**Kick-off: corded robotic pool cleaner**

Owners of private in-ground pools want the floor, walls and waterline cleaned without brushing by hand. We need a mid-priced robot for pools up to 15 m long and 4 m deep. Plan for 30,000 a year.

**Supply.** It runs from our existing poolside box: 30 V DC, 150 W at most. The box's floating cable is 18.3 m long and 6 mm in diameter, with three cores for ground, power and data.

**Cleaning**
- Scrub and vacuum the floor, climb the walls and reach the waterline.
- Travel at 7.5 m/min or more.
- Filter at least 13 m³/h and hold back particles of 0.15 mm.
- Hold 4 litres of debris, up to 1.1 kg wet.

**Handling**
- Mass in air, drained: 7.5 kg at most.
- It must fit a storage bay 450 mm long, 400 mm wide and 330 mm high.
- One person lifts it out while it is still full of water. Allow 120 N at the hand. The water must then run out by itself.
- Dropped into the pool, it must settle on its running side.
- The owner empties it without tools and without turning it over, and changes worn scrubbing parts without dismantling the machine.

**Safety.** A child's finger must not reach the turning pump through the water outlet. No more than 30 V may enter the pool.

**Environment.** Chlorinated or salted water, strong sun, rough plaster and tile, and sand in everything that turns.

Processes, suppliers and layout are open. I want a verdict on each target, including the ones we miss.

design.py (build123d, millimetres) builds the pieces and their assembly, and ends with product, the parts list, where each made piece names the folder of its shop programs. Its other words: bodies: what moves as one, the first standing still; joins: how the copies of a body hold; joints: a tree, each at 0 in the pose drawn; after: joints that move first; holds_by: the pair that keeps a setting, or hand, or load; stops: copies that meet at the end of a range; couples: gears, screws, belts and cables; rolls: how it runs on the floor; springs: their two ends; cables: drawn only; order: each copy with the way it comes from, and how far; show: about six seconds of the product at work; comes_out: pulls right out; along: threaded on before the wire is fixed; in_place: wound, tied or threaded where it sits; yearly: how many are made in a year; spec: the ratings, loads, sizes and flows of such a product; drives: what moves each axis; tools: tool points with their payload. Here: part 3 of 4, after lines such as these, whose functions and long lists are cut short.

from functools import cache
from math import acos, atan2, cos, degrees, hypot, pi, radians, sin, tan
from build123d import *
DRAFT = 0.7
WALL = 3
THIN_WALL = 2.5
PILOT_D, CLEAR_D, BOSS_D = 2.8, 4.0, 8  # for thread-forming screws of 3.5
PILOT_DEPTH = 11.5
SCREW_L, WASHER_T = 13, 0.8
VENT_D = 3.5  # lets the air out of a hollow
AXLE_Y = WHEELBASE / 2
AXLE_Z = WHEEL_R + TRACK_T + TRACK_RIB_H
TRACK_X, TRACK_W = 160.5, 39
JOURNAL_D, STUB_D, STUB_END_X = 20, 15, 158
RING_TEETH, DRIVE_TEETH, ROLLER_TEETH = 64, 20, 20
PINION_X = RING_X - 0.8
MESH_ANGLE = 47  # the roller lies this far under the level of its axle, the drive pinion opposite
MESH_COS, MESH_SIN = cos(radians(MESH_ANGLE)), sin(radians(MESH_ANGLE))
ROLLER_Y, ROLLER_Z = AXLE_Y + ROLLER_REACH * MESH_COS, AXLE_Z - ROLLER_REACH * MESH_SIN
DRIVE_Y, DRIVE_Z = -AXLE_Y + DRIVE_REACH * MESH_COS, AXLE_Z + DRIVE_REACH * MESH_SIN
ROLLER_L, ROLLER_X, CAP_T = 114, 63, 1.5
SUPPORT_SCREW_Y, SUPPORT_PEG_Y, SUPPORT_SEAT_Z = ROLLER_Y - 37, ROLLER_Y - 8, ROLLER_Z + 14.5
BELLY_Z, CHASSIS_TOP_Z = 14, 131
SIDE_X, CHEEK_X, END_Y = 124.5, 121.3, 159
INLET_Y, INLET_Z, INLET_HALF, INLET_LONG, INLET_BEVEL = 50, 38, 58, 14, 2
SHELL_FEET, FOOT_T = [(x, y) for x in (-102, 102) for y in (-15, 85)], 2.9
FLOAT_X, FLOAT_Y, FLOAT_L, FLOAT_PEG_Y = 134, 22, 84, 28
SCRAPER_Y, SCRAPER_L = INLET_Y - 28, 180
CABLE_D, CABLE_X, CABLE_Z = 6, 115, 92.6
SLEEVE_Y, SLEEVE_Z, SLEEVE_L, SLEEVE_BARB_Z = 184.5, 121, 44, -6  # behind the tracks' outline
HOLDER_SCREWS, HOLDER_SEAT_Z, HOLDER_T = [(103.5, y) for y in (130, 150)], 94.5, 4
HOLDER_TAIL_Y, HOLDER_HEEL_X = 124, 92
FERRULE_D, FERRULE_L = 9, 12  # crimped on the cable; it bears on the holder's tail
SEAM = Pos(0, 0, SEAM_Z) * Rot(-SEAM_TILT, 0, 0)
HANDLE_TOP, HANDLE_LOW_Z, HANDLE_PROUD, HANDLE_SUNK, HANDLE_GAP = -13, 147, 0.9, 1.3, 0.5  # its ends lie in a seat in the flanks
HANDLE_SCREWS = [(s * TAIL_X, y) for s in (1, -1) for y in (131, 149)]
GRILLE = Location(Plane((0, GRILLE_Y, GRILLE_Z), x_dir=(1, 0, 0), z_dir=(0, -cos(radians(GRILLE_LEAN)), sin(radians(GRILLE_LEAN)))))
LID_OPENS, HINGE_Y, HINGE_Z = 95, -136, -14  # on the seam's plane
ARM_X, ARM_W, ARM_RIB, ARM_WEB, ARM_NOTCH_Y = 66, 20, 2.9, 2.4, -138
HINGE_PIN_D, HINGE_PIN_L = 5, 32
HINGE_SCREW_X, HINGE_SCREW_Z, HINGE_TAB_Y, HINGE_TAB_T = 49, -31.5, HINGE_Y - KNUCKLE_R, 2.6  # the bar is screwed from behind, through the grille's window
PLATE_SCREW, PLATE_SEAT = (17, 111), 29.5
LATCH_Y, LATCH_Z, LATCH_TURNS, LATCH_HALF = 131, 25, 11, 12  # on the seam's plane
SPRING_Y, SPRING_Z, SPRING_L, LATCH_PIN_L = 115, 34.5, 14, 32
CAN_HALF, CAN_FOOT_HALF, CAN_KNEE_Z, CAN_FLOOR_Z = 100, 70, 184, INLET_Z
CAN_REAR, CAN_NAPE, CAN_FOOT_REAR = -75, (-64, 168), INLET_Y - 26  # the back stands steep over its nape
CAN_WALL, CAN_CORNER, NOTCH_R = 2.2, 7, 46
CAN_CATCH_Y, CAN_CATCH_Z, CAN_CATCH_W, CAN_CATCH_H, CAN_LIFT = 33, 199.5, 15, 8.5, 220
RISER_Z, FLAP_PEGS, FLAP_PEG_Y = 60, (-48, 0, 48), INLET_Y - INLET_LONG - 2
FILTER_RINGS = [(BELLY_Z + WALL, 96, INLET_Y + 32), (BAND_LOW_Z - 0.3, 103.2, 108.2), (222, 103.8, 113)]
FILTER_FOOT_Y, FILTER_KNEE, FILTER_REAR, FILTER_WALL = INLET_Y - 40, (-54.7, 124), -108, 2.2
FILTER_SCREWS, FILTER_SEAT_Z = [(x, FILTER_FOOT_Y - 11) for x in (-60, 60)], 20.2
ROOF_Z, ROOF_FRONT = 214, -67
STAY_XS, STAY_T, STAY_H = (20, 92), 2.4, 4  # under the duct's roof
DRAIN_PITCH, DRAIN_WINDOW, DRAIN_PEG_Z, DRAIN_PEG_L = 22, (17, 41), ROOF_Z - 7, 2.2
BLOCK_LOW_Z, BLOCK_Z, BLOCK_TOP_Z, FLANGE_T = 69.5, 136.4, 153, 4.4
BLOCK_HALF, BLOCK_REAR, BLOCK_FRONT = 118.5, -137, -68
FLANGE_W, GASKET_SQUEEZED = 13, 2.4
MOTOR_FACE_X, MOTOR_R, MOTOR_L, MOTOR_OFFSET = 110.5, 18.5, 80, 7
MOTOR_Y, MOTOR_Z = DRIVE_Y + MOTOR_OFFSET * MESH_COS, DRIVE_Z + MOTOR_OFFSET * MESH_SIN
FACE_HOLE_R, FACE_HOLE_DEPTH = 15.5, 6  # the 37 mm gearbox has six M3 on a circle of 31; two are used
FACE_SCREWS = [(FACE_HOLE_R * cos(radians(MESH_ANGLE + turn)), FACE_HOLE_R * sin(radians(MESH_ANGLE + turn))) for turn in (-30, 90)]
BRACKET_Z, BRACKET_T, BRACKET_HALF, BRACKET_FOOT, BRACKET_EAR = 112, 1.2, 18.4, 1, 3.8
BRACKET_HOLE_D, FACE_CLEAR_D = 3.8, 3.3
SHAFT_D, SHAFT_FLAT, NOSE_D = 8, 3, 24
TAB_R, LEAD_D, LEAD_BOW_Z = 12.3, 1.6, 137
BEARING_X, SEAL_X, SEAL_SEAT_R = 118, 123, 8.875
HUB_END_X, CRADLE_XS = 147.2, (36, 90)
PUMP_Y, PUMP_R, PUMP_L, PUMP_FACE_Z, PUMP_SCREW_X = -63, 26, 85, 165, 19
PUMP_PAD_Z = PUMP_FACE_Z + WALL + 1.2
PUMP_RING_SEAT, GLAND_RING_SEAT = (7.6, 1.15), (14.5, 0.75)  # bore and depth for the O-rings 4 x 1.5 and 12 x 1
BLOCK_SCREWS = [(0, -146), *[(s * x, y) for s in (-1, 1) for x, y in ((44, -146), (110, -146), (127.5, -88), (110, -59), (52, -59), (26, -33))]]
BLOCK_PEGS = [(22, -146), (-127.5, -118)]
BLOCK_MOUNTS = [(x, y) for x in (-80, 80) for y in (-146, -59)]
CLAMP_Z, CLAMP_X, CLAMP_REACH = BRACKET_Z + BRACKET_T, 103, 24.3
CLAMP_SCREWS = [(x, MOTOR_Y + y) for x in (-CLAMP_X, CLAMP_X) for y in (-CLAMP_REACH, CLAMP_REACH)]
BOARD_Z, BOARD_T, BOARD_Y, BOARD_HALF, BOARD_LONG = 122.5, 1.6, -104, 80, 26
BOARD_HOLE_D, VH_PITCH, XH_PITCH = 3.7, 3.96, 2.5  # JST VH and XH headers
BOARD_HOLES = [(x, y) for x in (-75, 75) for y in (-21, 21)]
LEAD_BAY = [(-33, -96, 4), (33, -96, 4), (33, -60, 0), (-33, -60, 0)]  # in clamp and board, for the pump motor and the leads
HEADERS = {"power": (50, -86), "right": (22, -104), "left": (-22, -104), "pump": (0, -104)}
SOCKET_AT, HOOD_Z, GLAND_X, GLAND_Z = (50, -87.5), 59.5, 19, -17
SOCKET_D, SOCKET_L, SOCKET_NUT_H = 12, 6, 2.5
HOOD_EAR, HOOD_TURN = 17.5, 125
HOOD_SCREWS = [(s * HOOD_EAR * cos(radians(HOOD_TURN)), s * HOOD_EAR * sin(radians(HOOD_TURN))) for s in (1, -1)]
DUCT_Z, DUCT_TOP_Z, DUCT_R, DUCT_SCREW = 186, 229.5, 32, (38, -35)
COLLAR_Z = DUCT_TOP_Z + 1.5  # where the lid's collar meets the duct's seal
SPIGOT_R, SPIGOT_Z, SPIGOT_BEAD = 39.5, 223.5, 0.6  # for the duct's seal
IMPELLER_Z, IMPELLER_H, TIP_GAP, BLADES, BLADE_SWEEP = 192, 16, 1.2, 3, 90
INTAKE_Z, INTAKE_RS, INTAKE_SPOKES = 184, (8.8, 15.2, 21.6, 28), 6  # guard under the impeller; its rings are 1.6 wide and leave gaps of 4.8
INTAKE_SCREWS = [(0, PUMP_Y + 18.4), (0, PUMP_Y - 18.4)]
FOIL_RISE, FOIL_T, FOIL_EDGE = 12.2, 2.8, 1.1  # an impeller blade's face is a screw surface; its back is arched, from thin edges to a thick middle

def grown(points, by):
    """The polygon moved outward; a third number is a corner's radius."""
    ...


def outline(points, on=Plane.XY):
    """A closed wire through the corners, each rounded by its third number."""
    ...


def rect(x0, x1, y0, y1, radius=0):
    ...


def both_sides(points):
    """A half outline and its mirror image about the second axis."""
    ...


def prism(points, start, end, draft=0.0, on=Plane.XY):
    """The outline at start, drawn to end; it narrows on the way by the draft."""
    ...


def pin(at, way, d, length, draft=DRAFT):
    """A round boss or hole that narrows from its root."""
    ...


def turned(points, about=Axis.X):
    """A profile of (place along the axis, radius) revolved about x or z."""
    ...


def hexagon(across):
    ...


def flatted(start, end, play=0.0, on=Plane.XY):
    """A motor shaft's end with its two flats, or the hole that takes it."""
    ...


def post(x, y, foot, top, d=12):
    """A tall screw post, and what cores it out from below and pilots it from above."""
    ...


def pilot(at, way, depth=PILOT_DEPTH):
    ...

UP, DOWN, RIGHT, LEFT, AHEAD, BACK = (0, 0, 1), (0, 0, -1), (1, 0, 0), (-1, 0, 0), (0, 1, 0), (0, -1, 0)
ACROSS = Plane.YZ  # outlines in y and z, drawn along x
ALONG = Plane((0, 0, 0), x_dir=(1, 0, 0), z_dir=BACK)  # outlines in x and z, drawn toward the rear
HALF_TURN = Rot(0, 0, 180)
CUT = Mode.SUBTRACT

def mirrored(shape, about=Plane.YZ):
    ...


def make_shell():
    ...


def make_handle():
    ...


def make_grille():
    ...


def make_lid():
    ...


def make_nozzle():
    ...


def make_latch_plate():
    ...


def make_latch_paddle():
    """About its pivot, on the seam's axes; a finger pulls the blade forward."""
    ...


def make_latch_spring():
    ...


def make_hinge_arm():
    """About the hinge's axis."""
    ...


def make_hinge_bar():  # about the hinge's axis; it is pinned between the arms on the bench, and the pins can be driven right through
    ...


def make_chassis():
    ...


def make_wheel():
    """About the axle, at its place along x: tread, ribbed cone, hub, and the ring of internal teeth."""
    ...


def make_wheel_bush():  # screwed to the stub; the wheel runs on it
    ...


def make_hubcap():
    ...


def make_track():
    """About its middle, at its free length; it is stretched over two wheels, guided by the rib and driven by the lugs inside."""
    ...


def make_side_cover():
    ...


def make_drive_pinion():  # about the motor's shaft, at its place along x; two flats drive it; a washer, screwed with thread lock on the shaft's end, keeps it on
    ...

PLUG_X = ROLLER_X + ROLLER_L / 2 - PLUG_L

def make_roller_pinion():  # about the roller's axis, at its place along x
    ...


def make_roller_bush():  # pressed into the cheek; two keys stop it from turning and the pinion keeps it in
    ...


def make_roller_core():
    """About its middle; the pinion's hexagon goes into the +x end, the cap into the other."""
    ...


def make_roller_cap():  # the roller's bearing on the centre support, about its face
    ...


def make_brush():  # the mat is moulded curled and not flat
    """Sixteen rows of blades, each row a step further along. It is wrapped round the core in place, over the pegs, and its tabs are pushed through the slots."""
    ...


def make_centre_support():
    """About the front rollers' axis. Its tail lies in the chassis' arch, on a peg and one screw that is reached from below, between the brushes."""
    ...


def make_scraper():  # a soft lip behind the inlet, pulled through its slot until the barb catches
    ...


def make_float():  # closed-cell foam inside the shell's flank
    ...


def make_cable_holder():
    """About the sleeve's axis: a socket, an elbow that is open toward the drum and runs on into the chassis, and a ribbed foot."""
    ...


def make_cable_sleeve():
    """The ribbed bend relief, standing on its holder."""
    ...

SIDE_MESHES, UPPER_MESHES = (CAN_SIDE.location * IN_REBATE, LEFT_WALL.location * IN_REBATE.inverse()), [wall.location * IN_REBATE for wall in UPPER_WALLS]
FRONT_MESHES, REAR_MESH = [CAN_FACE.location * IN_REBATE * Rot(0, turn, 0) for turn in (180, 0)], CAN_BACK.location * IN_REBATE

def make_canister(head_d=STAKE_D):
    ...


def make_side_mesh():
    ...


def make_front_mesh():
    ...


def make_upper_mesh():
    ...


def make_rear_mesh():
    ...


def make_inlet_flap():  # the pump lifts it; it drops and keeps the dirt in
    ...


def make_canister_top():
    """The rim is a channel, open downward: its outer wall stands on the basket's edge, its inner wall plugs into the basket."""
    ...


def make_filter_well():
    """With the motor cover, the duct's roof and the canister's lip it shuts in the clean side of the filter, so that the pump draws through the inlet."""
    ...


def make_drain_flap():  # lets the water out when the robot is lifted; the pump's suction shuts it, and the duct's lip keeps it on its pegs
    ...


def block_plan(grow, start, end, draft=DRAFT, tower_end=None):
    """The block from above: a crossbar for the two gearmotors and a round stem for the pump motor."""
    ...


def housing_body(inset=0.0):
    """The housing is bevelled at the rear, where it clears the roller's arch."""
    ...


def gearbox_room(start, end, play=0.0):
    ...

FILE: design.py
def make_motor_housing():
    sx, sy = SOCKET_AT
    under = BLOCK_Z - FLANGE_T
    with BuildPart() as housing:
        add(housing_body())
        # flange with its gasket groove, screw bosses, mounting pads and two pegs
        add([block_plan(FLANGE_W, BLOCK_Z, under + 0.4, 2), prism(grown(rect(-BLOCK_HALF, BLOCK_HALF, BLOCK_REAR, BLOCK_FRONT, 22), FLANGE_W - 0.5), under + 0.4, under, 88)])
        add([pin((x, y, under + 1), DOWN, BOSS_D - 0.6, 8.6) for x, y in BLOCK_SCREWS] + [pin((x, y, under + 1), DOWN, 7.4, under + 1 - CHASSIS_TOP_Z) for x, y in BLOCK_MOUNTS])
        add([pin((x, y, BLOCK_Z - 0.5), UP, 3, 3.3, 3) for x, y in BLOCK_PEGS])
        add(mirrored(pin((BLOCK_HALF - 2, DRIVE_Y, DRIVE_Z), RIGHT, NOSE_D + 0.3, SEAL_X + 6.5 - BLOCK_HALF + 2)))
        for s in (-1, 1):  # fins that stiffen the noses
            add(mirrored(prism(rect(DRIVE_Y + s * 9.4, DRIVE_Y + s * 11.8, DRIVE_Z + 2, under + 1.5), BLOCK_HALF - 2, SIDE_X, DRAFT, ACROSS)))
        add(housing_body(WALL), mode=CUT)
        add(block_plan(3, BLOCK_Z + 1, BLOCK_Z - GASKET_SQUEEZED, 0) - block_plan(-0.6, BLOCK_Z + 2, BLOCK_Z - 3, 0), mode=CUT)
        # cradles and clamp posts inside; shroud and bosses for the connector hood below
        for x in CRADLE_XS:
            add(mirrored((prism(rect(x - 1.2, x + 1.2, -135, -86), BLOCK_LOW_Z, MOTOR_Z - 6, DRAFT) & housing_body(1.5)) - gearbox_room(0, 120)))
        for x, y in CLAMP_SCREWS:
            if y > MOTOR_Y:
                solid, hollows = post(x, y, BLOCK_LOW_Z + 1, BRACKET_Z, 10)
            else:
                solid = (pin((x, y, BRACKET_Z), DOWN, 7.4, 35, -DRAFT) + prism(rect(x - 3.2, x + 3.2, y - 6, y), BRACKET_Z, BRACKET_Z - 35, -DRAFT)) & housing_body(1.5)
                hollows = [pilot((x, y, BRACKET_Z), DOWN), pin((x, y, BRACKET_Z - PILOT_DEPTH - 2.5), DOWN, 4, 25, -1)]
            add(solid)
            add(hollows, mode=CUT)
        drop = BLOCK_LOW_Z + 1 - HOOD_Z
        add([pin((sx, sy, BLOCK_LOW_Z + 1), DOWN, 25.8, drop), Pos(sx, sy) * Rot(0, 0, HOOD_TURN) * prism(rect(-16, 16, -1.2, 1.2), BLOCK_LOW_Z + 1, HOOD_Z, DRAFT),
             *[pin((sx + x, sy + y, BLOCK_LOW_Z + 1), DOWN, 7.2, drop) for x, y in HOOD_SCREWS]])
        add([pin((sx, sy, HOOD_Z - 1), UP, 18.6, drop), pin((sx, sy, BLOCK_LOW_Z - 1), UP, SOCKET_D + 0.2, 5, 0), *[pilot((sx + x, sy + y, HOOD_Z), UP, 10.5) for x, y in HOOD_SCREWS]], mode=CUT)
        add([pilot((x, y, BLOCK_Z), DOWN, 10.5) for x, y in BLOCK_SCREWS] + [pin((x, y, BLOCK_Z + 1), DOWN, CLEAR_D + 0.2, 8, 0) for x, y in BLOCK_MOUNTS], mode=CUT)
        # seats for the lip seal 8 x 18 x 6, the bearing 688, which the seal shuts in, and the gearbox's boss
        seats = turned([(112, 0), (112, 6.1), (BEARING_X, 6.1), (BEARING_X, 7.955), (SEAL_X, 7.955), (SEAL_X, SEAL_SEAT_R), (SEAL_X + 6, SEAL_SEAT_R), (SEAL_X + 7, 9.6), (SEAL_X + 7, 0)])
        add(mirrored(Pos(0, DRIVE_Y, DRIVE_Z) * seats), mode=CUT)
    return housing.part


def make_block_gasket():
    with BuildPart() as gasket:
        add(block_plan(2.4, 0, 3, 0))
        add(block_plan(0, -1, 4, 0), mode=CUT)
    return gasket.part


def cover_body(inset=0.0):
    return block_plan(-inset, BLOCK_Z + 0.5 - inset, BLOCK_TOP_Z - inset, DRAFT, PUMP_FACE_Z + WALL - inset)


PUMP_SEAL_Z = PUMP_FACE_Z + 5
DUCT_POSTS = [(s * DUCT_SCREW[0], PUMP_Y + DUCT_SCREW[1]) for s in (-1, 1)]


def make_motor_cover():
    posts = [post(x, y, BLOCK_TOP_Z - 1, ROOF_Z, 11.5) for x, y in DUCT_POSTS]
    with BuildPart() as cover:
        add([cover_body(), block_plan(FLANGE_W, BLOCK_Z, BLOCK_Z + WALL, 2)])
        add([pin((0, PUMP_Y, PUMP_FACE_Z + 2), UP, 24, 9.5), *[solid for solid, _ in posts]])
        add(mirrored(pin((PUMP_SCREW_X, PUMP_Y, PUMP_PAD_Z), DOWN, 11, 2, -3)))
        # two blind bosses carry the guard under the impeller
        add([pin((x, y, INTAKE_Z), DOWN, 7.4, INTAKE_Z - PUMP_FACE_Z - 2, -DRAFT) for x, y in INTAKE_SCREWS])
        add([pilot((x, y, INTAKE_Z), DOWN) for x, y in INTAKE_SCREWS], mode=CUT)
        # a fin carries the front of the pump duct
        fin = prism([(26, BLOCK_Z + 1), (38.5, BLOCK_Z + 1), (37.5, DUCT_Z + 3), (DUCT_R + 2.9, DUCT_Z + 3), (DUCT_R + 2.8, DUCT_Z), (31.5, DUCT_Z), (26, PUMP_FACE_Z + 2)], -3, 3, on=ACROSS)
        add(Pos(0, PUMP_Y) * (fin & prism(rect(-1.5, 1.5, 0, 60), BLOCK_Z, 200, 0.55)))
        add([cover_body(WALL), *[hollow for _, hollows in posts for hollow in hollows]], mode=CUT)
        seats = turned([(PUMP_FACE_Z - 1, 0), (PUMP_FACE_Z - 1, 7.6), (PUMP_FACE_Z + 2.7, 7.6), (PUMP_FACE_Z + 2.7, 5), (PUMP_SEAL_Z, 5), (PUMP_SEAL_Z, SEAL_SEAT_R), (PUMP_SEAL_Z + 6, SEAL_SEAT_R), (PUMP_SEAL_Z + 7, 9.6), (PUMP_SEAL_Z + 7, 0)], Axis.Z)
        add([Pos(0, PUMP_Y) * seats, *mirrored(pin((PUMP_SCREW_X, PUMP_Y, PUMP_FACE_Z - 1), UP, 4.3, 5, 0))], mode=CUT)
        add(mirrored(pin((PUMP_SCREW_X, PUMP_Y, PUMP_PAD_Z), DOWN, *PUMP_RING_SEAT, 0)), mode=CUT)
        add([pin((x, y, BLOCK_Z - 1), UP, CLEAR_D + 0.2, 5, 0) for x, y in BLOCK_SCREWS + BLOCK_MOUNTS] + [pin((x, y, BLOCK_Z - 1), UP, 3.3, 5, 0) for x, y in BLOCK_PEGS], mode=CUT)
    return cover.part


def make_motor_clamp():
    """Holds both gearmotors in their cradles and their brackets on the posts, and carries the board."""
    end, tail = CLAMP_X + 5, MOTOR_FACE_X - MOTOR_L - 0.3
    posts = [(x, BOARD_Y + y) for x, y in BOARD_HOLES]
    with BuildPart() as clamp:
        with BuildSketch(Plane.XY.offset(CLAMP_Z)):
            add(Face(outline(both_sides([(end, -133.3, 1), (end, -74.5, 3), (69, -74.5, 3), (62, -88, 5)]))))
            add(Face(outline(LEAD_BAY)), mode=CUT)
            with Locations(*CLAMP_SCREWS):
                Circle(CLEAR_D / 2, mode=CUT)
        extrude(amount=THIN_WALL)
        for x in CRADLE_XS:
            add(mirrored(prism(rect(x - 1.1, x + 1.1, MOTOR_Y - 15, MOTOR_Y + 15), CLAMP_Z + 1, MOTOR_Z + 11, DRAFT) - gearbox_room(0, 120)))
        add(mirrored(prism(rect(tail - 2.2, tail + 0.1, MOTOR_Y - 10, MOTOR_Y + 8), CLAMP_Z + 1, MOTOR_Z + 11, DRAFT)))
        add([pin((x, y, CLAMP_Z + THIN_WALL / 2), along, 7.4, length) for x, y in posts for along, length in ((UP, BOARD_Z - CLAMP_Z - THIN_WALL / 2), (DOWN, 5.4))])
        add([pilot((x, y, BOARD_Z), DOWN) for x, y in posts], mode=CUT)
    return clamp.part


def make_motor_bracket():
    """Takes a gearbox's torque to the housing's posts. About the middle of the gearbox's face; it has the face screws' holes for either side."""
    t, under, x, end = BRACKET_T, BRACKET_Z - MOTOR_Z, CLAMP_X - MOTOR_FACE_X, CLAMP_REACH + BRACKET_EAR
    with BuildPart() as bracket:
        add(prism([(0, BRACKET_FOOT), (t, BRACKET_FOOT), (t, under + t, 2 * t), (x, under + t), (x, under), (0, under, t)], -BRACKET_HALF, BRACKET_HALF, on=ALONG))
        with BuildSketch(Plane.XY.offset(under)):
            side = [(-t, BRACKET_HALF, 0), (x + BRACKET_EAR, BRACKET_HALF, 1), (x + BRACKET_EAR, end, 0), (x - BRACKET_EAR, end, 0)]
            add(Face(outline([*side, *[(u, -v, r) for u, v, r in side[::-1]]])))
            with Locations((x, -CLAMP_REACH), (x, CLAMP_REACH)):
                Circle(BRACKET_HOLE_D / 2, mode=CUT)
        extrude(amount=t)
        add([pin((-1, s * y, z), RIGHT, FACE_CLEAR_D, 4, 0) for y, z in FACE_SCREWS for s in (1, -1)], mode=CUT)
    return bracket.part


def make_board():
    with BuildPart() as board:
        with BuildSketch():
            Rectangle(2 * BOARD_HALF, 2 * BOARD_LONG)
            add(Face(outline([(x, y - BOARD_Y, r) for x, y, r in LEAD_BAY])), mode=CUT)
            with Locations(*BOARD_HOLES):
                Circle(BOARD_HOLE_D / 2, mode=CUT)
        extrude(amount=BOARD_T)
    return board.part


def make_connector_hood():
    """About the middle of its sealing face; an O-ring 20 x 2 lies in the groove, a gland M12 x 1.5 with its O-ring in the side."""
    with BuildPart() as hood_:
        with BuildSketch():
            Circle(14)
            SlotOverall(2 * HOOD_EAR + 9, 9, rotation=HOOD_TURN)
            with Locations(*HOOD_SCREWS):
                Circle(CLEAR_D / 2, mode=CUT)
        extrude(amount=-WALL)
        add([pin((0, 0, -2), DOWN, 23.4, 26), pin((0, 0, GLAND_Z), RIGHT, 19, GLAND_X)])
        add([pin((0, 0, 1), DOWN, 17.6, 26.5), turned([(1, 9.8), (1, 12.4), (-1.55, 12.4), (-1.55, 9.8)], Axis.Z), pin((GLAND_X + 1, 0, GLAND_Z), LEFT, 12, GLAND_X, 0)], mode=CUT)
        add(pin((GLAND_X, 0, GLAND_Z), LEFT, *GLAND_RING_SEAT, 0), mode=CUT)
    return hood_.part


def blade_sections(sink, inner, outer, down_to=None):
    """Upright sections along one blade of the impeller, from its leading edge up to its trailing edge."""
    wires = []
    for share in (k / 6 for k in range(7)):
        face = IMPELLER_H - 0.4 - FOIL_RISE * (1 - share)
        back = face - FOIL_EDGE - (FOIL_T - FOIL_EDGE) * 4 * share * (1 - share)
        wires.append(Rot(0, 0, -share * BLADE_SWEEP) * outline(rect(inner, outer, down_to or back, face - sink), ALONG))
    return Solid.make_loft(wires)


def under_blades(reach=60):
    """What lies under the blades; the hub leans the other way there."""
    wedge = blade_sections(0.05, 5, reach, -30)
    return [Rot(0, 0, k * 360 / BLADES) * wedge for k in range(BLADES)]


def make_impeller():  # two flats drive it, and a screw with thread lock keeps it on
    with BuildPart() as impeller:
        add(pin((0, 0, 0), UP, 14.2, IMPELLER_H, 0.6))
        add([(pin((0, 0, IMPELLER_H), DOWN, 14.7, IMPELLER_H, 0.6) & wedge) for wedge in under_blades(12)])
        blade = blade_sections(0, 6, DUCT_R - TIP_GAP)
        add([Rot(0, 0, k * 360 / BLADES) * blade for k in range(BLADES)])
        add([flatted(-1, IMPELLER_H - WALL, 0.03), pin((0, 0, -1), UP, SHAFT_D + 0.7, 7, 2), pin((0, 0, 0), UP, 4.3, 20, 0)], mode=CUT)
    return impeller.part


def make_pump_guard():
    """About the pump's axis: rings on spokes, which keep fingers off the impeller when the canister is out."""
    rings = [turned([(0, at - 0.8), (0, at + 0.8), (WALL, at + 0.76), (WALL, at - 0.76)], Axis.Z) for at in INTAKE_RS]
    spoke = prism(rect(-0.9, 0.9, INTAKE_RS[0], INTAKE_RS[-1]), 0, WALL, DRAFT)
    spokes = [Rot(0, 0, k * 360 / INTAKE_SPOKES) * spoke for k in range(INTAKE_SPOKES)]
    with BuildPart() as guard:
        add([*spokes, *rings, *[pin((x, y - PUMP_Y, 0), UP, 7.4, WALL) for x, y in INTAKE_SCREWS]])
        add([pin((x, y - PUMP_Y, -1), UP, CLEAR_D, 5, 0) for x, y in INTAKE_SCREWS], mode=CUT)
    return guard.part


VANE_Z, VANE_H, VANES, GUARD_RS = IMPELLER_Z + IMPELLER_H + 6, 9, 7, (13.6, 20, 26.4)


def duct_vents():
    """Through the flare, between two vanes; they let the air out of the double wall."""
    return [Rot(0, 0, (k + 0.5) * 360 / VANES) * pin((0, DUCT_R + 3.2, VANE_Z + 2.5), UP, VENT_D, VANE_H, 0) for k in (1, 5)]


def make_pump_duct():
    """About the pump's axis: a throat round the impeller, guard vanes, a flare up to the seal's spigot, and a skirt down to the roof of the filter well."""
    r, skirt, bead, under = DUCT_R, NOTCH_R - 0.7, SPIGOT_R + SPIGOT_BEAD, SPIGOT_Z - 2.2
    half, lip, edge = FILTER_RINGS[-1][1], FILTER_REAR - DRAIN_PEG_L - 0.2, CAN_REAR - 0.6
    roof = both_sides([(half, lip - 2.4, 8), (half, ROOF_FRONT), (CAN_HALF + 0.9, ROOF_FRONT), (CAN_HALF + 0.9, edge, CAN_CORNER + 0.3), (skirt + 0.5, edge), (skirt + 0.5, ROOF_FRONT)])
    with BuildPart() as duct:
        add(Pos(0, -PUMP_Y) * prism(roof, ROOF_Z, ROOF_Z + THIN_WALL))
        add(Pos(0, -PUMP_Y) * prism(rect(-92, 92, lip - 2.1, lip), ROOF_Z + 1, DRAIN_PEG_Z - 2, DRAFT))
        # two stays back the well's rear edge against the suction; they taper to lead it in
        add(mirrored(Pos(0, FILTER_REAR + FILTER_WALL - PUMP_Y) * prism(rect(*STAY_XS, 0, STAY_T), ROOF_Z + 1, ROOF_Z - STAY_H, 8)))
        add(pin((0, 0, ROOF_Z - 1), UP, 2 * skirt - 2, 5, 0), mode=CUT)
        add(turned([(DUCT_Z, r + 1.3), (DUCT_Z, r + 2.7), (VANE_Z + 2, r + 3.15), (under, SPIGOT_R - 0.6), (under, skirt - 2.3), (ROOF_Z, skirt - 2), (ROOF_Z, skirt), (SPIGOT_Z - 0.3, skirt - 0.3),
                    (SPIGOT_Z, SPIGOT_R), (DUCT_TOP_Z - 2, SPIGOT_R), (DUCT_TOP_Z - 1.2, bead), (DUCT_TOP_Z, SPIGOT_R - 0.3), (DUCT_TOP_Z, SPIGOT_R - 1.9), (SPIGOT_Z, SPIGOT_R - 2.3),
                    (VANE_Z + 3, r + 0.1), (VANE_Z, r - 0.1), (DUCT_Z + 4, r + 0.25)], Axis.Z))
        # two ribs shut the slots beside the canister's bay
        add(mirrored(prism(rect(skirt - 1.5, skirt + 0.55, ROOF_FRONT - PUMP_Y - 0.5, 0), ROOF_Z, SPIGOT_Z - 0.35, 0.55)))
        add(turned([(VANE_Z, 0), (VANE_Z, 8), (VANE_Z + VANE_H, 7.8), (VANE_Z + VANE_H, 5.8), (VANE_Z + 2.2, 5.5), (VANE_Z + 2.2, 0)], Axis.Z))
        vane = prism([(6.8, VANE_Z), (r + 1.5, VANE_Z), (r + 6.2, VANE_Z + VANE_H), (6.8, VANE_Z + VANE_H)], -2, 2, on=ACROSS) & prism(rect(-1.1, 1.1, 0, 60), VANE_Z, 240, 1)
        add([Rot(0, 0, k * 360 / VANES) * vane for k in range(VANES)])
        # rings leave gaps of 4.8, which keep a child's finger out
        add([turned([(VANE_Z, at - 0.8), (VANE_Z, at + 0.8), (VANE_Z + 6, at + 0.7), (VANE_Z + 6, at - 0.7)], Axis.Z) for at in GUARD_RS])
        add(mirrored(pin((*DUCT_SCREW, ROOF_Z - 1), UP, CLEAR_D, 5, 0)), mode=CUT)
        add(duct_vents(), mode=CUT)
    return duct.part


def make_duct_seal():
    """Stretched over the duct's bead. The lid's collar presses the upper lip down by 0.6; the lower lip wipes the canister's bay and keeps the dirt from the clean side."""
    bore, band, wipe, tip, top = SPIGOT_R - 0.3, SPIGOT_R + 2, NOTCH_R + 0.6, NOTCH_R - 0.6, COLLAR_Z + 0.6
    with BuildPart() as seal:
        add(turned([(SPIGOT_Z, bore), (SPIGOT_Z, band), (SPIGOT_Z + 1.6, band), (SPIGOT_Z + 1.8, wipe), (SPIGOT_Z + 2.6, wipe), (SPIGOT_Z + 3, band), (DUCT_TOP_Z - 1.2, band + 0.4),
                    (top - 1.5, tip - 1.6), (top - 1.3, tip), (top, tip), (top, tip - 2.4), (DUCT_TOP_Z - 1.2, SPIGOT_R + SPIGOT_BEAD), (DUCT_TOP_Z - 2.3, bore)], Axis.Z))
    return seal.part


# ---------------------------------------------------------------- bought parts
PUMP_SHAFT_END = IMPELLER_Z + IMPELLER_H - WALL - PUMP_FACE_Z
SHAFT_THREAD, FACE_THREAD = 13, 10
FACE_HOLES = [(MOTOR_OFFSET + FACE_HOLE_R * cos(radians(turn)), FACE_HOLE_R * sin(radians(turn))) for turn in range(30, 360, 60)]


def make_drive_motor():
    """A 37 mm spur gearmotor, about its offset output; the face is at x = 0."""
    with BuildPart() as motor:
        add(Pos(0, MOTOR_OFFSET) * turned([(0, 0), (0, MOTOR_R - 0.5), (-0.5, MOTOR_R), (-26.5, MOTOR_R), (-26.5, MOTOR_R - 1), (-28, MOTOR_R - 1), (-28, MOTOR_R), (1 - MOTOR_L, MOTOR_R),
                                           (-MOTOR_L, MOTOR_R - 1), (-MOTOR_L, 6.5), (-MOTOR_L - 3, 6.5), (-MOTOR_L - 3, 0)]))
        add(pin((-1, 0, 0), RIGHT, 12, 8, 0))
        add([prism(rect(MOTOR_OFFSET - 1.5, MOTOR_OFFSET + 1.5, s * TAB_R - 0.3, s * TAB_R + 0.3), 1 - MOTOR_L, -MOTOR_L - 4, on=ACROSS) for s in (-1, 1)])
        add([pin((8, 0, 0), LEFT, SHAFT_D + 0.1, 22, 0), *[pin((0, y, z), LEFT, 3, FACE_HOLE_DEPTH, 0) for y, z in FACE_HOLES]], mode=CUT)
    return motor.part


def motor_shaft(end, flat):
    with BuildPart() as shaft:
        add([pin((0, 0, -13.9), UP, SHAFT_D, end - flat + 13.9, 0), flatted(end - flat, end)])
        add(pin((0, 0, end + 1), DOWN, 4, SHAFT_THREAD + 1, 0), mode=CUT)
    return shaft.part


def make_drive_motor_shaft():
    return motor_shaft(HUB_END_X - MOTOR_FACE_X, HUB_END_X - PINION_X)


def make_pump_motor():
    """A 52 mm brushed motor on two ball bearings; the face is at z = 0."""
    with BuildPart() as motor:
        add(turned([(2.5, 0), (2.5, 7.5), (0, 7.5), (0, PUMP_R - 1), (-1, PUMP_R), (-9, PUMP_R), (-9, PUMP_R - 0.4), (16 - PUMP_L, PUMP_R - 0.4), (16 - PUMP_L, PUMP_R),
                    (1 - PUMP_L, PUMP_R), (-PUMP_L, PUMP_R - 1), (-PUMP_L, 0)], Axis.Z))
        add([prism(rect(x - 1.5, x + 1.5, -15.3, -14.7), 1 - PUMP_L, -PUMP_L - 3.5) for x in (-6, 6)])
        add([pin((0, 0, 3), DOWN, SHAFT_D + 0.1, 17, 0), *mirrored(pin((PUMP_SCREW_X, 0, 1), DOWN, 4, FACE_THREAD + 1, 0))], mode=CUT)
    return motor.part


def make_pump_motor_shaft():
    return motor_shaft(PUMP_SHAFT_END, IMPELLER_H - WALL)


def tube(bore, outside, length):
    with BuildPart() as part:
        with BuildSketch():
            Circle(outside / 2)
            Circle(bore / 2, mode=CUT)
        extrude(amount=length)
    return part.part


def make_shaft_seal():  # twin-lip seal 8 x 18 x 6
    with BuildPart() as seal:
        add(turned([(0, 9), (6, 9), (6, 7.6), (2.2, 7.4), (2.2, 5.8), (5.4, 5.6), (5.4, 4.6), (4.6, 4), (3.8, 4), (2, 4.7), (0.7, 4), (0, 4)], Axis.Z))
    return seal.part


def make_power_socket():
    """A sealed three-pin socket, M12 x 1; its flange bears on z = 0 from below."""
    with BuildPart() as socket:
        add(turned([(SOCKET_L, 0), (SOCKET_L, SOCKET_D / 2), (0, SOCKET_D / 2), (0, 8), (-2, 8), (-2, 0)], Axis.Z))
        add([pin((x, 1.5, -8), UP, 1.6, SOCKET_L + 11, 0) for x in (-3.5, 0, 3.5)])
    return socket.part


def make_socket_nut():
    with BuildPart() as nut:
        add(prism(hexagon(14), 0, SOCKET_NUT_H))
        add(pin((0, 0, -1), UP, SOCKET_D, 5, 0), mode=CUT)
    return nut.part


def make_power_plug():
    with BuildPart() as plug:
        add(turned([(-2, 0), (-2, 7), (-12, 7), (-14, 5), (-14, 0)], Axis.Z))
        add([pin((x, 1.5, -1), DOWN, 1.6, 7.5, 0) for x in (-3.5, 0, 3.5)], mode=CUT)
    return plug.part


def make_gland():  # M12 x 1.5
    with BuildPart() as gland:
        add([prism(hexagon(15), 0, 3.5), prism(hexagon(14.6), 7, 16)])
        add(turned([(-8, 0), (-8, 6), (5.5, 6), (5.5, 8.3), (7, 8.3), (7, 7.2), (16, 7.2), (17, 8), (22, 6), (22, 0)], Axis.Z))
        add(pin((0, 0, -9), UP, CABLE_D + 0.2, 32, 0), mode=CUT)
    return gland.part


def o_ring(bore, cord):
    with BuildPart() as part:
        Torus((bore + cord) / 2, cord / 2)
    return part.part


def make_hood_o_ring():
    return o_ring(20, 2)


def make_gland_o_ring():
    return o_ring(12, 1)


def make_screw_o_ring():
    return o_ring(4, 1.5)


def make_cable_ferrule():  # drawn before it is crimped
    return tube(CABLE_D, FERRULE_D, FERRULE_L)


def pan_screw(d, length, head_d, head_h, point):
    with BuildPart() as screw:
        add(turned([(-length, 0), (-length, d / 2 - point / 2), (point - length, d / 2), (0, d / 2), (0, head_d / 2), (head_h * 0.55, head_d / 2), (head_h, head_d / 3), (head_h, 0)], Axis.Z))
        add([Rot(0, 0, a) * prism([(-d * 0.5, head_h + 0.1), (d * 0.5, head_h + 0.1), (0.4, head_h * 0.3), (-0.4, head_h * 0.3)], -0.4, 0.4, on=ALONG) for a in (0, 90)], mode=CUT)
    return screw.part


def dowel(d, length):
    with BuildPart() as part:
        Cylinder(d / 2, length, align=(Align.CENTER, Align.CENTER, Align.MIN))
        chamfer(part.edges().filter_by(GeomType.CIRCLE), d / 10)
    return part.part


def make_screw():  # thread-forming, stainless
    return pan_screw(3.5, SCREW_L, 6.6, 2.9, 2.8)


def make_mount_screw():
    return pan_screw(3.5, 19, 6.6, 2.9, 2.8)


def make_wheel_screw():
    return pan_screw(4.2, 19, 8, 3.49, 3.36)


def make_machine_screw():
    return pan_screw(4, 12, 8, 3.1, 0.48)


def make_face_screw():
    return pan_screw(3, 6, 5.6, 2.4, 0.36)


def make_collar_screw():  # DIN 967, M4 x 12
    with BuildPart() as screw:
        add([make_machine_screw(), pin((0, 0, 0), UP, 10, 1.1, 0) - pin((0, 0, 0), UP, 6, 2, 0)])
    return screw.part


def make_washer():
    return tube(4.3, 9, WASHER_T)


def make_bearing_outer_ring():
    return tube(10.6, 16, 5)


def make_bearing_inner_ring():
    return tube(SHAFT_D, 10.5, 5)


def make_hinge_pin():  # its three ridges are left off
    return dowel(HINGE_PIN_D, HINGE_PIN_L)


def make_latch_pin():  # its three ridges are left off
    return dowel(3, LATCH_PIN_L)


# ---------------------------------------------------------------- places
def facing(at, way):
    """A place whose z points that way: a screw's head, a ring's axis."""
    return Location(Plane(at, z_dir=way))


def on_axis(side, y, z, angle):
    """The place of a piece that is drawn for the right side about x; on the left it is turned end for end."""
    return (Pos() if side > 0 else HALF_TURN) * Pos(0, side * y, z) * Rot(side * angle, 0, 0)


def along_x(x):
    return Pos(x, 0, 0) * ACROSS.location


def spot(place, *at):
    return [round(v, 3) for v in (place * Pos(*at)).position]


def way(place, *along):
    return [round(a - b, 4) for a, b in zip((place * Pos(*along)).position, place.position)]


SIDES = {"right": 1, "left": -1}
CORNERS = {"right rear": (1, -1), "left rear": (-1, -1), "right front": (1, 1), "left front": (-1, 1)}
STUBS = [on_axis(side, end * AXLE_Y, AXLE_Z, -end * MESH_ANGLE) for side, end in CORNERS.values()]
WHEEL_TURN = MESH_ANGLE - 4 * 360 / RING_TEETH  # four teeth on, where the pockets meet the track's lugs
WHEELS = [on_axis(side, end * AXLE_Y, AXLE_Z, -end * WHEEL_TURN) for side, end in CORNERS.values()]
ROLLERS = [on_axis(side, end * ROLLER_Y, ROLLER_Z, -end * MESH_ANGLE) for side, end in CORNERS.values()]
BRUSHES = [Rot(0, 0, 90 - 90 * end) * Pos(side * end * ROLLER_X, ROLLER_Y, ROLLER_Z) * Rot(-MESH_ANGLE, 0, 0) for side, end in CORNERS.values()]
DRIVES = [on_axis(side, DRIVE_Y, DRIVE_Z, MESH_ANGLE) for side in SIDES.values()]
GEARMOTORS = [DRIVES[0] * Pos(MOTOR_FACE_X, 0, 0), DRIVES[1] * Pos(MOTOR_FACE_X, 0, 0) * Rot(180, 0, 0)]
PUMP = Pos(0, PUMP_Y, 0)
HOOD = Pos(*SOCKET_AT, HOOD_Z)
HINGE = SEAM * Pos(0, HINGE_Y, HINGE_Z)
LATCH = SEAM * Pos(0, LATCH_Y, LATCH_Z)
SLEEVE = Pos(CABLE_X, SLEEVE_Y, SLEEVE_Z)

if __name__ == "__main__":
    chassis, scraper, float_block = make_chassis(), make_scraper(), make_float()
    wheel, wheel_bush, hubcap, track, side_cover = make_wheel(), make_wheel_bush(), make_hubcap(), make_track(), make_side_cover()
    roller_core, roller_cap, roller_pinion, roller_bush = make_roller_core(), make_roller_cap(), make_roller_pinion(), make_roller_bush()
    brush, centre_support, drive_pinion = make_brush(), make_centre_support(), make_drive_pinion()
    cable_holder, cable_sleeve = make_cable_holder(), make_cable_sleeve()
    shell, handle, grille, filter_well, drain_flap = make_shell(), make_handle(), make_grille(), make_filter_well(), make_drain_flap()
    lid, nozzle, latch_plate, latch_paddle, latch_spring = make_lid(), make_nozzle(), make_latch_plate(), make_latch_paddle(), make_latch_spring()
    hinge_arm, hinge_bar, hinge_pin, latch_pin = make_hinge_arm(), make_hinge_bar(), make_hinge_pin(), make_latch_pin()
    canister, canister_top, inlet_flap = make_canister(), make_canister_top(), make_inlet_flap()
    side_mesh, front_mesh, upper_mesh, rear_mesh = make_side_mesh(), make_front_mesh(), make_upper_mesh(), make_rear_mesh()

    motor_housing, motor_cover, block_gasket, motor_clamp = make_motor_housing(), make_motor_cover(), make_block_gasket(), make_motor_clamp()
    board, connector_hood, impeller, pump_duct = make_board(), make_connector_hood(), make_impeller(), make_pump_duct()
    motor_bracket, duct_seal, cable_ferrule, pump_guard = make_motor_bracket(), make_duct_seal(), make_cable_ferrule(), make_pump_guard()
    gland_o_ring, screw_o_ring, face_screw, collar_screw = make_gland_o_ring(), make_screw_o_ring(), make_face_screw(), make_collar_screw()
    drive_motor, drive_motor_shaft, pump_motor, pump_motor_shaft = make_drive_motor(), make_drive_motor_shaft(), make_pump_motor(), make_pump_motor_shaft()
    shaft_seal, bearing_outer_ring, bearing_inner_ring = make_shaft_seal(), make_bearing_outer_ring(), make_bearing_inner_ring()
    power_socket, socket_nut, power_plug, gland, hood_o_ring = make_power_socket(), make_socket_nut(), make_power_plug(), make_gland(), make_hood_o_ring()
    screw, mount_screw, wheel_screw, machine_screw, washer = make_screw(), make_mount_screw(), make_wheel_screw(), make_machine_screw(), make_washer()

    assembly = Compound(children=[
        Pos(0, 0, 0) * chassis,  # Chassis-1
        Pos(0, SCRAPER_Y, 0) * scraper,  # Scraper-1
        *[Pos(s * FLOAT_X, FLOAT_Y, CHASSIS_TOP_Z) * Rot(0, 0, 90 - 90 * s) * float_block for s in (1, -1)],  # Float
        SLEEVE * cable_holder,  # Cable holder-1
        SLEEVE * cable_sleeve,  # Cable sleeve-1
        facing((CABLE_X, HOLDER_TAIL_Y, CABLE_Z), BACK) * cable_ferrule,  # Cable ferrule-1
        *[Pos(x, y, HOLDER_SEAT_Z + HOLDER_T) * screw for x, y in HOLDER_SCREWS],  # Holder screw
        Pos(0, 0, 0) * filter_well,  # Filter well-1
        *[facing((x, y, FILTER_SEAT_Z - WALL), DOWN) * screw for x, y in FILTER_SCREWS],  # Well screw
        Pos(0, FILTER_REAR, DRAIN_PEG_Z) * ALONG.location * drain_flap,  # Drain flap-1

        *[place * wheel for place in WHEELS],  # Wheel
        *[place * wheel_bush for place in STUBS],  # Wheel bush
        *[place * along_x(STUB_END_X + WALL) * wheel_screw for place in STUBS],  # Wheel screw
        *[place * hubcap for place in WHEELS],  # Hubcap
        *[on_axis(s, 0, AXLE_Z, 0) * Pos(TRACK_X, 0, 0) * track for s in (1, -1)],  # Track
        *[on_axis(s, 0, AXLE_Z, 0) * side_cover for s in (1, -1)],  # Side cover

        *[place * Pos(ROLLER_X, 0, 0) * roller_core for place in ROLLERS],  # Roller core
        *[place * Pos(ROLLER_X - ROLLER_L / 2 - CAP_T, 0, 0) * roller_cap for place in ROLLERS],  # Roller cap
        *[place * brush for place in BRUSHES],  # Brush
        *[place * roller_pinion for place in ROLLERS],  # Roller pinion
        *[place * along_x(PLUG_X + WALL) * screw for place in ROLLERS],  # Roller screw
        *[place * roller_bush for place in ROLLERS],  # Roller bush
        *[Rot(0, 0, turn) * Pos(0, ROLLER_Y, ROLLER_Z) * centre_support for turn in (180, 0)],  # Centre support
        *[facing((0, s * SUPPORT_SCREW_Y, SUPPORT_SEAT_Z - WALL), DOWN) * screw for s in (-1, 1)],  # Support screw

        Pos(0, 0, 0) * motor_housing,  # Motor housing-1
        *[place * along_x(BEARING_X) * bearing_outer_ring for place in DRIVES],  # Bearing outer ring
        *[place * along_x(BEARING_X) * bearing_inner_ring for place in DRIVES],  # Bearing inner ring
        *[place * shaft_seal for place in (*[drive * along_x(SEAL_X) for drive in DRIVES], PUMP * Pos(0, 0, PUMP_SEAL_Z))],  # Shaft seal
        *[place * drive_motor for place in GEARMOTORS],  # Drive motor
        *[place * along_x(MOTOR_FACE_X) * drive_motor_shaft for place in DRIVES],  # Drive motor shaft
        *[on_axis(s, MOTOR_Y, MOTOR_Z, 0) * Pos(MOTOR_FACE_X, 0, 0) * motor_bracket for s in (1, -1)],  # Motor bracket
        *[facing((s * (MOTOR_FACE_X + BRACKET_T), MOTOR_Y + y, MOTOR_Z + z), (s, 0, 0)) * face_screw for y, z in FACE_SCREWS for s in (1, -1)],  # Face screw
        *[place * drive_pinion for place in DRIVES],  # Drive pinion
        *[place * along_x(HUB_END_X) * washer for place in DRIVES],  # Pinion washer
        *[place * along_x(HUB_END_X + WASHER_T) * machine_screw for place in DRIVES],  # Pinion screw
        Pos(0, 0, 0) * motor_clamp,  # Motor clamp-1
        *[Pos(x, y, CLAMP_Z + THIN_WALL) * screw for x, y in CLAMP_SCREWS],  # Clamp screw
        Pos(0, BOARD_Y, BOARD_Z) * board,  # Control board-1
        *[Pos(x, BOARD_Y + y, BOARD_Z + BOARD_T) * screw for x, y in BOARD_HOLES],  # Board screw
        Pos(0, 0, BLOCK_Z - GASKET_SQUEEZED) * block_gasket,  # Block gasket-1
        Pos(0, 0, 0) * motor_cover,  # Motor cover-1
        *[Pos(x, y, BLOCK_Z + WALL) * screw for x, y in BLOCK_SCREWS],  # Cover screw
        *[Pos(x, y, BLOCK_Z + WALL) * mount_screw for x, y in BLOCK_MOUNTS],  # Mount screw
        PUMP * Pos(0, 0, PUMP_FACE_Z) * pump_motor,  # Pump motor-1
        PUMP * Pos(0, 0, PUMP_FACE_Z) * pump_motor_shaft,  # Pump motor shaft-1
        *[PUMP * Pos(s * PUMP_SCREW_X, 0, PUMP_PAD_Z - PUMP_RING_SEAT[1] / 2) * screw_o_ring for s in (1, -1)],  # Screw O-ring
        *[PUMP * Pos(s * PUMP_SCREW_X, 0, PUMP_PAD_Z) * collar_screw for s in (1, -1)],  # Pump motor screw
        PUMP * Pos(0, 0, INTAKE_Z) * pump_guard,  # Pump guard-1
        *[Pos(x, y, INTAKE_Z + WALL) * screw for x, y in INTAKE_SCREWS],  # Guard screw
        PUMP * Pos(0, 0, IMPELLER_Z) * impeller,  # Impeller-1
        PUMP * Pos(0, 0, IMPELLER_Z + IMPELLER_H) * washer,  # Impeller washer-1
        PUMP * Pos(0, 0, IMPELLER_Z + IMPELLER_H + WASHER_T) * machine_screw,  # Impeller screw-1
        PUMP * pump_duct,  # Pump duct-1
        PUMP * duct_seal,  # Duct seal-1
        *[Pos(x, y, ROOF_Z + THIN_WALL) * screw for x, y in DUCT_POSTS],  # Duct screw
        Pos(*SOCKET_AT, BLOCK_LOW_Z) * power_socket,  # Power socket-1
        Pos(*SOCKET_AT, BLOCK_LOW_Z + WALL) * socket_nut,  # Socket nut-1
        Pos(*SOCKET_AT, BLOCK_LOW_Z) * power_plug,  # Power plug-1
        HOOD * connector_hood,  # Connector hood-1
        HOOD * Pos(0, 0, -0.78) * hood_o_ring,  # Hood O-ring-1
        HOOD * facing((GLAND_X, 0, GLAND_Z), RIGHT) * gland,  # Cable gland-1
        HOOD * facing((GLAND_X - GLAND_RING_SEAT[1] / 2, 0, GLAND_Z), RIGHT) * gland_o_ring,  # Gland O-ring-1
        *[HOOD * facing((x, y, -WALL), DOWN) * screw for x, y in HOOD_SCREWS],  # Hood screw

        SEAM * shell,  # Shell-1
        *[Pos(x, y, CHASSIS_TOP_Z + FOOT_T) * screw for x, y in SHELL_FEET],  # Shell screw
        SEAM * handle,  # Handle-1
        *[SEAM * facing((x, y, HANDLE_TOP - WALL), DOWN) * screw for x, y in HANDLE_SCREWS],  # Handle screw
        GRILLE * grille,  # Grille-1
        HINGE * hinge_bar,  # Hinge bar-1
        *[SEAM * facing((s * HINGE_SCREW_X, HINGE_TAB_Y - HINGE_TAB_T, HINGE_SCREW_Z), BACK) * screw for s in (1, -1)],  # Hinge bar screw
        *[HINGE * facing((s * (ARM_X + ARM_W / 2), 0, 0), (-s, 0, 0)) * hinge_pin for s in (1, -1)],  # Hinge pin

        SEAM * lid,  # Lid-1
        SEAM * nozzle,  # Nozzle-1
        *[HINGE * Pos(s * ARM_X, 0, 0) * hinge_arm for s in (1, -1)],  # Hinge arm
        SEAM * latch_plate,  # Latch plate-1
        *[SEAM * facing((s * PLATE_SCREW[0], PLATE_SCREW[1], PLATE_SEAT - WALL), DOWN) * screw for s in (1, -1)],  # Plate screw
        LATCH * latch_paddle,  # Latch paddle-1
        LATCH * along_x(-LATCH_PIN_L / 2) * latch_pin,  # Latch pin-1
        SEAM * facing((0, SPRING_Y, SPRING_Z), AHEAD) * latch_spring,  # Latch spring-1

        Pos(0, 0, 0) * canister,  # Canister-1
        Pos(0, 0, 0) * canister_top,  # Canister top-1
        *[place * side_mesh for place in SIDE_MESHES],  # Side mesh
        *[place * front_mesh for place in FRONT_MESHES],  # Front mesh
        *[place * upper_mesh for place in UPPER_MESHES],  # Upper mesh
        REAR_MESH * rear_mesh,  # Rear mesh-1
        Pos(0, FLAP_PEG_Y, RISER_Z) * inlet_flap,  # Inlet flap-1
    ])


# ---------------------------------------------------------------- product
def copies(name, count):
    return [f"{name}-{k + 1}" for k in range(count)]


def put(names, start, travel):
    return {"put": [names] if isinstance(names, str) else names, "from": list(start), "travel": travel}


def by_side(name, count, travel):
    """Odd copies come from the right, even ones from the left."""
    return [put(copies(name, count)[k::2], start, travel) for k, start in enumerate((RIGHT, LEFT))]


def made(name, material, colour, **more):
    return {name: {"folder": name.lower().replace(" ", "_"), "material": material, "finish": colour, **more}}


def tapped(x, top, depth=SHAFT_THREAD):
    return {"male": False, "d": 4, "pitch": 0.7, "from": [x, 0, top], "to": [x, 0, top - depth]}


def face_thread(y, z):
    return {"male": False, "d": 3, "pitch": 0.5, "from": [0, y, z], "to": [-FACE_HOLE_DEPTH, y, z]}


def socket_thread(male, length):
    return {"male": male, "d": SOCKET_D, "pitch": 1, "from": [0, 0, length], "to": [0, 0, 0]}


def hinge(name, at, axis=RIGHT, on="chassis", **more):
    return {"name": name, "type": "hinge", "on": on, "moves": name, "at": list(at), "axis": list(axis), **more}


def lead(colour, *points):
    return {"d": LEAD_D, "finish": colour + " plastic", "through": [["chassis", list(at), list(heading)] for at, heading in points]}


def to_header(name, pole, x, y):
    """A lead's last stretch: up past the board at x, y, and over into its header."""
    hx, hy = HEADERS[name]
    over = Vector(hx + pole - x, hy - y).normalized()
    return [((x, y, CLAMP_Z), UP), ((x, y, LEAD_BOW_Z), UP), (((x + hx + pole) / 2, (y + hy) / 2, LEAD_BOW_Z + hypot(hx + pole - x, hy - y) / 2), over),
            ((hx + pole, hy, LEAD_BOW_Z), DOWN), ((hx + pole, hy, BOARD_Z + BOARD_T + 0.5), DOWN)]


def drive_lead(name, pole, colour):
    s = SIDES[name]
    tab, rise = (s * (MOTOR_FACE_X - MOTOR_L - 4), MOTOR_Y - pole * TAB_R * MESH_SIN, MOTOR_Z + pole * TAB_R * MESH_COS), (s * (19.5 - 2 * pole), -88 - 3 * pole)
    bend = [((s * 18, -105, tab[2]), AHEAD)] if pole > 0 else []
    return lead(colour, (tab, (-s, 0, 0)), *bend, *to_header(name, -s * pole * XH_PITCH / 2, *rise))


def pump_lead(pole, colour):
    low = PUMP_FACE_Z - PUMP_L - 2.5
    return lead(colour, ((pole * 6, PUMP_Y - 15.3, low), BACK), ((pole * 6, -86, low), BACK), ((pole * 6, -92.5, low + 6.5), UP), *to_header("pump", pole * VH_PITCH / 2, pole * 6, -92.5))


def socket_lead(pole, colour):
    x, y = SOCKET_AT[0] + pole * 3.5, SOCKET_AT[1] + 1.5
    z = BLOCK_LOW_Z + SOCKET_L + 2.2
    return lead(colour, ((x, y + 0.8, z), AHEAD), ((x, -81, z), AHEAD), ((x, -74.5, z + 6.5), UP), *to_header("power", pole * VH_PITCH, x, -74.5))


def cable_core(pole, colour):
    """From the end of the cable's jacket up into the plug."""
    x, y = SOCKET_AT[0], SOCKET_AT[1] + pole * 1.7
    return lead(colour, ((x + 6.5, y, GLAND_HIGH), LEFT), ((x, y, GLAND_HIGH + 6.5), UP), ((x, y, BLOCK_LOW_Z - 14), UP))


SEAM_UP, SEAM_DOWN, SEAM_AHEAD = way(SEAM, 0, 0, 1), way(SEAM, 0, 0, -1), way(SEAM, 0, 1, 0)
GRILLE_OUT = way(GRILLE, 0, 0, 1)
GLAND_Y, GLAND_HIGH = SOCKET_AT[1], HOOD_Z + GLAND_Z
GEARMOTOR = "geared DC motor 37 mm, brushed, 30 V 15 W, 60:1, 75 rpm, 1 N m"
PUMP_MOTOR = "brushed DC motor 52 mm, 30 V 75 W, 2800 rpm, 0.2 N m, on two ball bearings"
MESHES = [*copies("Side mesh", 2), *copies("Front mesh", 2), *copies("Upper mesh", 2), "Rear mesh-1"]
CORES = ((-1, "red"), (0, "black"), (1, "yellow"))
SCREWS = ("Holder", "Well", "Roller", "Support", "Clamp", "Board", "Cover", "Guard", "Duct", "Hood", "Shell", "Handle", "Hinge bar", "Plate")
BLUE, WHITE, ORANGE, GREY, BLACK = "#0868bc plastic", "white plastic", "#f59a1c plastic", "#b9b9bb plastic", "black plastic"

product = {
    "name": "Robotic pool cleaner",
    "yearly": 30000,
    "pieces": {
        **made("Chassis", "PP-GF30", BLACK),
        **made("Scraper", "TPE", "black rubber"),
        **made("Float", "foam", "white foam"),
        **made("Cable holder", "PP-GF30", BLACK),
        **made("Cable sleeve", "TPE", "black rubber"),
        **made("Wheel", "acetal (POM)", BLACK),
        **made("Wheel bush", "HDPE", WHITE),
        **made("Hubcap", "PP", BLACK),
        **made("Track", "TPU", "black rubber"),
        **made("Side cover", "ASA", GREY),
        **made("Roller core", "PP", BLACK),
        **made("Roller cap", "acetal (POM)", BLACK),
        **made("Brush", "TPE", "#9a9a9c rubber"),
        **made("Roller pinion", "acetal (POM)", WHITE),
        **made("Roller bush", "HDPE", BLACK),
        **made("Centre support", "PP-GF30", BLACK),
        **made("Motor housing", "PP-GF30", BLACK),
        **made("Drive pinion", "acetal (POM)", WHITE),
        **made("Motor bracket", "galvanised steel DX51D", "zinc steel"),
        **made("Motor clamp", "PP-GF30", BLACK),
        **made("Control board", "FR4", "green"),
        **made("Block gasket", "rubber EPDM", "black rubber"),
        **made("Motor cover", "PP-GF30", BLACK),
        **made("Pump guard", "PP-GF30", BLACK),
        **made("Impeller", "PP-GF30", BLACK),
        **made("Pump duct", "PP", BLACK),
        **made("Duct seal", "TPE", "black rubber"),
        **made("Connector hood", "PP-GF30", BLACK),
        **made("Shell", "ASA", BLUE),
        **made("Handle", "ASA", ORANGE),
        **made("Grille", "ASA", GREY),
        **made("Filter well", "PP", BLUE),
        **made("Drain flap", "rubber EPDM", "black rubber"),
        **made("Hinge bar", "acetal (POM)", WHITE),
        **made("Lid", "ASA", WHITE),
        **made("Nozzle", "ASA", ORANGE),
        **made("Hinge arm", "ASA", WHITE),
        **made("Latch plate", "ASA", WHITE),
        **made("Latch paddle", "acetal (POM)", WHITE),
        **made("Latch spring", "stainless steel 304", "stainless steel"),
        **made("Canister", "PP", BLACK, set=True),
        **made("Canister top", "PP", BLACK),
        **made("Side mesh", "PP", WHITE),
        **made("Front mesh", "PP", WHITE),
        **made("Upper mesh", "PP", WHITE),
        **made("Rear mesh", "PP", WHITE),
        **made("Inlet flap", "rubber EPDM", "black rubber"),
        "Drive motor": {"bought": GEARMOTOR, "material": "steel", "finish": "zinc steel", "grams": 290, "threads": [face_thread(y, z) for y, z in FACE_HOLES]},
        "Drive motor shaft": {"bought": GEARMOTOR, "material": "stainless steel 316", "finish": "stainless steel", "grams": 14, "threads": [tapped(0, HUB_END_X - MOTOR_FACE_X)]},
        "Pump motor": {"bought": PUMP_MOTOR, "material": "steel", "finish": "zinc steel", "grams": 720, "threads": [tapped(s * PUMP_SCREW_X, 0, FACE_THREAD) for s in (1, -1)]},
        "Pump motor shaft": {"bought": PUMP_MOTOR, "material": "stainless steel 316", "finish": "stainless steel", "grams": 20, "threads": [tapped(0, PUMP_SHAFT_END)]},
        "Shaft seal": {"bought": "twin-lip shaft seal 8 x 18 x 6, FKM, stainless spring", "material": "rubber FKM", "finish": "black rubber", "grams": 2},
        "Bearing outer ring": {"bought": "BEARING 688"},
        "Bearing inner ring": {"bought": "BEARING 688"},
        "Power socket": {"bought": "sealed panel socket M12 x 1, 3 pins, 60 V 8 A", "material": "PBT", "finish": BLACK, "grams": 4, "threads": [socket_thread(True, SOCKET_L)]},
        "Socket nut": {"bought": "panel nut M12 x 1, 14 across flats", "material": "brass", "finish": "nickel", "grams": 1.2, "threads": [socket_thread(False, SOCKET_NUT_H)]},
        "Power plug": {"bought": "cable plug, 3 pins, keyed, 60 V 8 A", "material": "PBT", "finish": BLACK, "grams": 4},
        "Cable gland": {"bought": "GLAND M12"},
        "Hood O-ring": {"bought": "ORING 20x2", "material": "rubber EPDM"},
        "Gland O-ring": {"bought": "ORING 12x1", "material": "rubber EPDM"},
        "Screw O-ring": {"bought": "ORING 4x1.5", "material": "rubber EPDM"},
        "Cable ferrule": {"bought": "crimp sleeve 6 x 9 x 12", "material": "stainless steel 316", "finish": "stainless steel", "grams": 3.4},
        "Hinge pin": {"bought": "grooved pin ISO 8741 5 x 32", "material": "stainless steel 316", "finish": "stainless steel", "grams": 4.9},
        "Latch pin": {"bought": "grooved pin ISO 8745 3 x 32", "material": "stainless steel 316", "finish": "stainless steel", "grams": 1.8},
        **{f"{name} screw": {"bought": "TAPPING 3.5x13", "material": "stainless steel 316"} for name in SCREWS},
        "Mount screw": {"bought": "TAPPING 3.5x19", "material": "stainless steel 316"},
        "Wheel screw": {"bought": "TAPPING 4.2x19", "material": "stainless steel 316"},
        **{f"{name} screw": {"bought": "ISO7045 M4x12", "material": "stainless steel 316"} for name in ("Pinion", "Impeller")},
        "Pump motor screw": {"bought": "pan head screw with collar DIN 967 M4x12, with thread lock", "material": "stainless steel 316", "finish": "stainless steel", "grams": 2.4,
                             "threads": [{**tapped(0, 0, 12), "male": True}]},
        "Face screw": {"bought": "ISO7045 M3x6"},
        **{f"{name} washer": {"bought": "ISO7089 M4", "material": "stainless steel 316"} for name in ("Pinion", "Impeller")},
    },
    "bodies": {
        "chassis": ["Chassis-1"],
        **{f"{side} drive": [f"{name}-{k + 1}" for name in ("Drive motor shaft", "Bearing inner ring", "Drive pinion", "Pinion washer", "Pinion screw")] for k, side in enumerate(SIDES)},
        **{f"{corner} wheel": [f"Wheel-{k + 1}", f"Hubcap-{k + 1}"] for k, corner in enumerate(CORNERS)},
        **{f"{corner} roller": [f"{name}-{k + 1}" for name in ("Roller core", "Roller cap", "Brush", "Roller pinion", "Roller screw")] for k, corner in enumerate(CORNERS)},
        "impeller": ["Pump motor shaft-1", "Impeller-1", "Impeller washer-1", "Impeller screw-1"],
        "lid": ["Lid-1", "Nozzle-1", "Latch plate-1", "Latch pin-1", "Latch spring-1", *copies("Hinge arm", 2), *copies("Plate screw", 2)],
        "latch": ["Latch paddle-1"],
        "canister": ["Canister-1", "Canister top-1", *MESHES, "Inlet flap-1"],
    },
    "joins": [
        *[[name, "Chassis-1", "press"] for name in (*copies("Float", 2), *copies("Roller bush", 4))],
        *[[name, "Chassis-1", "snap"] for name in ("Scraper-1", *copies("Side cover", 2))],
        ["Cable sleeve-1", "Cable holder-1", "snap"],
        *[[f"Hubcap-{k}", f"Wheel-{k}", "snap"] for k in range(1, 5)],
        *[[f"Roller cap-{k}", f"Roller core-{k}", "press"] for k in range(1, 5)],  # a push fit; its lugs drive it and the support keeps it in
        *[[f"Brush-{k}", f"Roller core-{k}", "snap"] for k in range(1, 5)],
        *[[name, "Motor housing-1", "press"] for name in (*copies("Bearing outer ring", 2), *copies("Shaft seal", 2))],
        *[[f"Bearing inner ring-{k}", f"Drive motor shaft-{k}", "press"] for k in (1, 2)],  # a push fit, so that a motor comes out by hand
        ["Shaft seal-3", "Motor cover-1", "press"],
        ["Power plug-1", "Power socket-1", "press"],  # its sprung contacts hold it
        ["Duct seal-1", "Pump duct-1", "snap"],
        ["Grille-1", "Shell-1", "snap"],
        ["Drain flap-1", "Filter well-1", "press"],
        *[[name, "Hinge bar-1", "press"] for name in copies("Hinge pin", 2)],
        *[[name, "Lid-1", "weld"] for name in copies("Hinge arm", 2)],
        ["Nozzle-1", "Lid-1", "snap"],
        ["Latch pin-1", "Latch plate-1", "press"],
        ["Canister top-1", "Canister-1", "snap"],
        *[[name, "Canister-1", "weld"] for name in MESHES],
        ["Canister-1", "Inlet flap-1", "stake"],
    ],
    "joints": [
        *[hinge(f"{side} drive", (s * PINION_X, DRIVE_Y, DRIVE_Z)) for side, s in SIDES.items()],
        *[hinge(f"{corner} wheel", (s * TRACK_X, end * AXLE_Y, AXLE_Z)) for corner, (s, end) in CORNERS.items()],
        *[hinge(f"{corner} roller", (s * ROLLER_X, end * ROLLER_Y, ROLLER_Z)) for corner, (s, end) in CORNERS.items()],
        hinge("impeller", (0, PUMP_Y, IMPELLER_Z), UP),
        hinge("lid", spot(HINGE, 0, 0, 0), range=[0, LID_OPENS], after={"latch": LATCH_TURNS}, holds_by="hand"),
        hinge("latch", spot(LATCH, 0, 0, 0), on="lid", range=[0, LATCH_TURNS]),
        {"name": "canister", "type": "slide", "on": "chassis", "moves": "canister", "at": [0, INLET_Y, INLET_Z], "axis": list(UP), "range": [0, CAN_LIFT],
         "after": {"latch": LATCH_TURNS, "lid": LID_OPENS}, "comes_out": True, "holds_by": "hand"},
    ],
    "stops": [{"joint": "lid", "at": LID_OPENS, "between": ["Hinge arm-1", "Shell-1"]}, {"joint": "latch", "at": 0, "between": ["Latch paddle-1", "Latch plate-1"]},
              {"joint": "latch", "at": LATCH_TURNS, "between": ["Latch paddle-1", "Latch plate-1"]}],
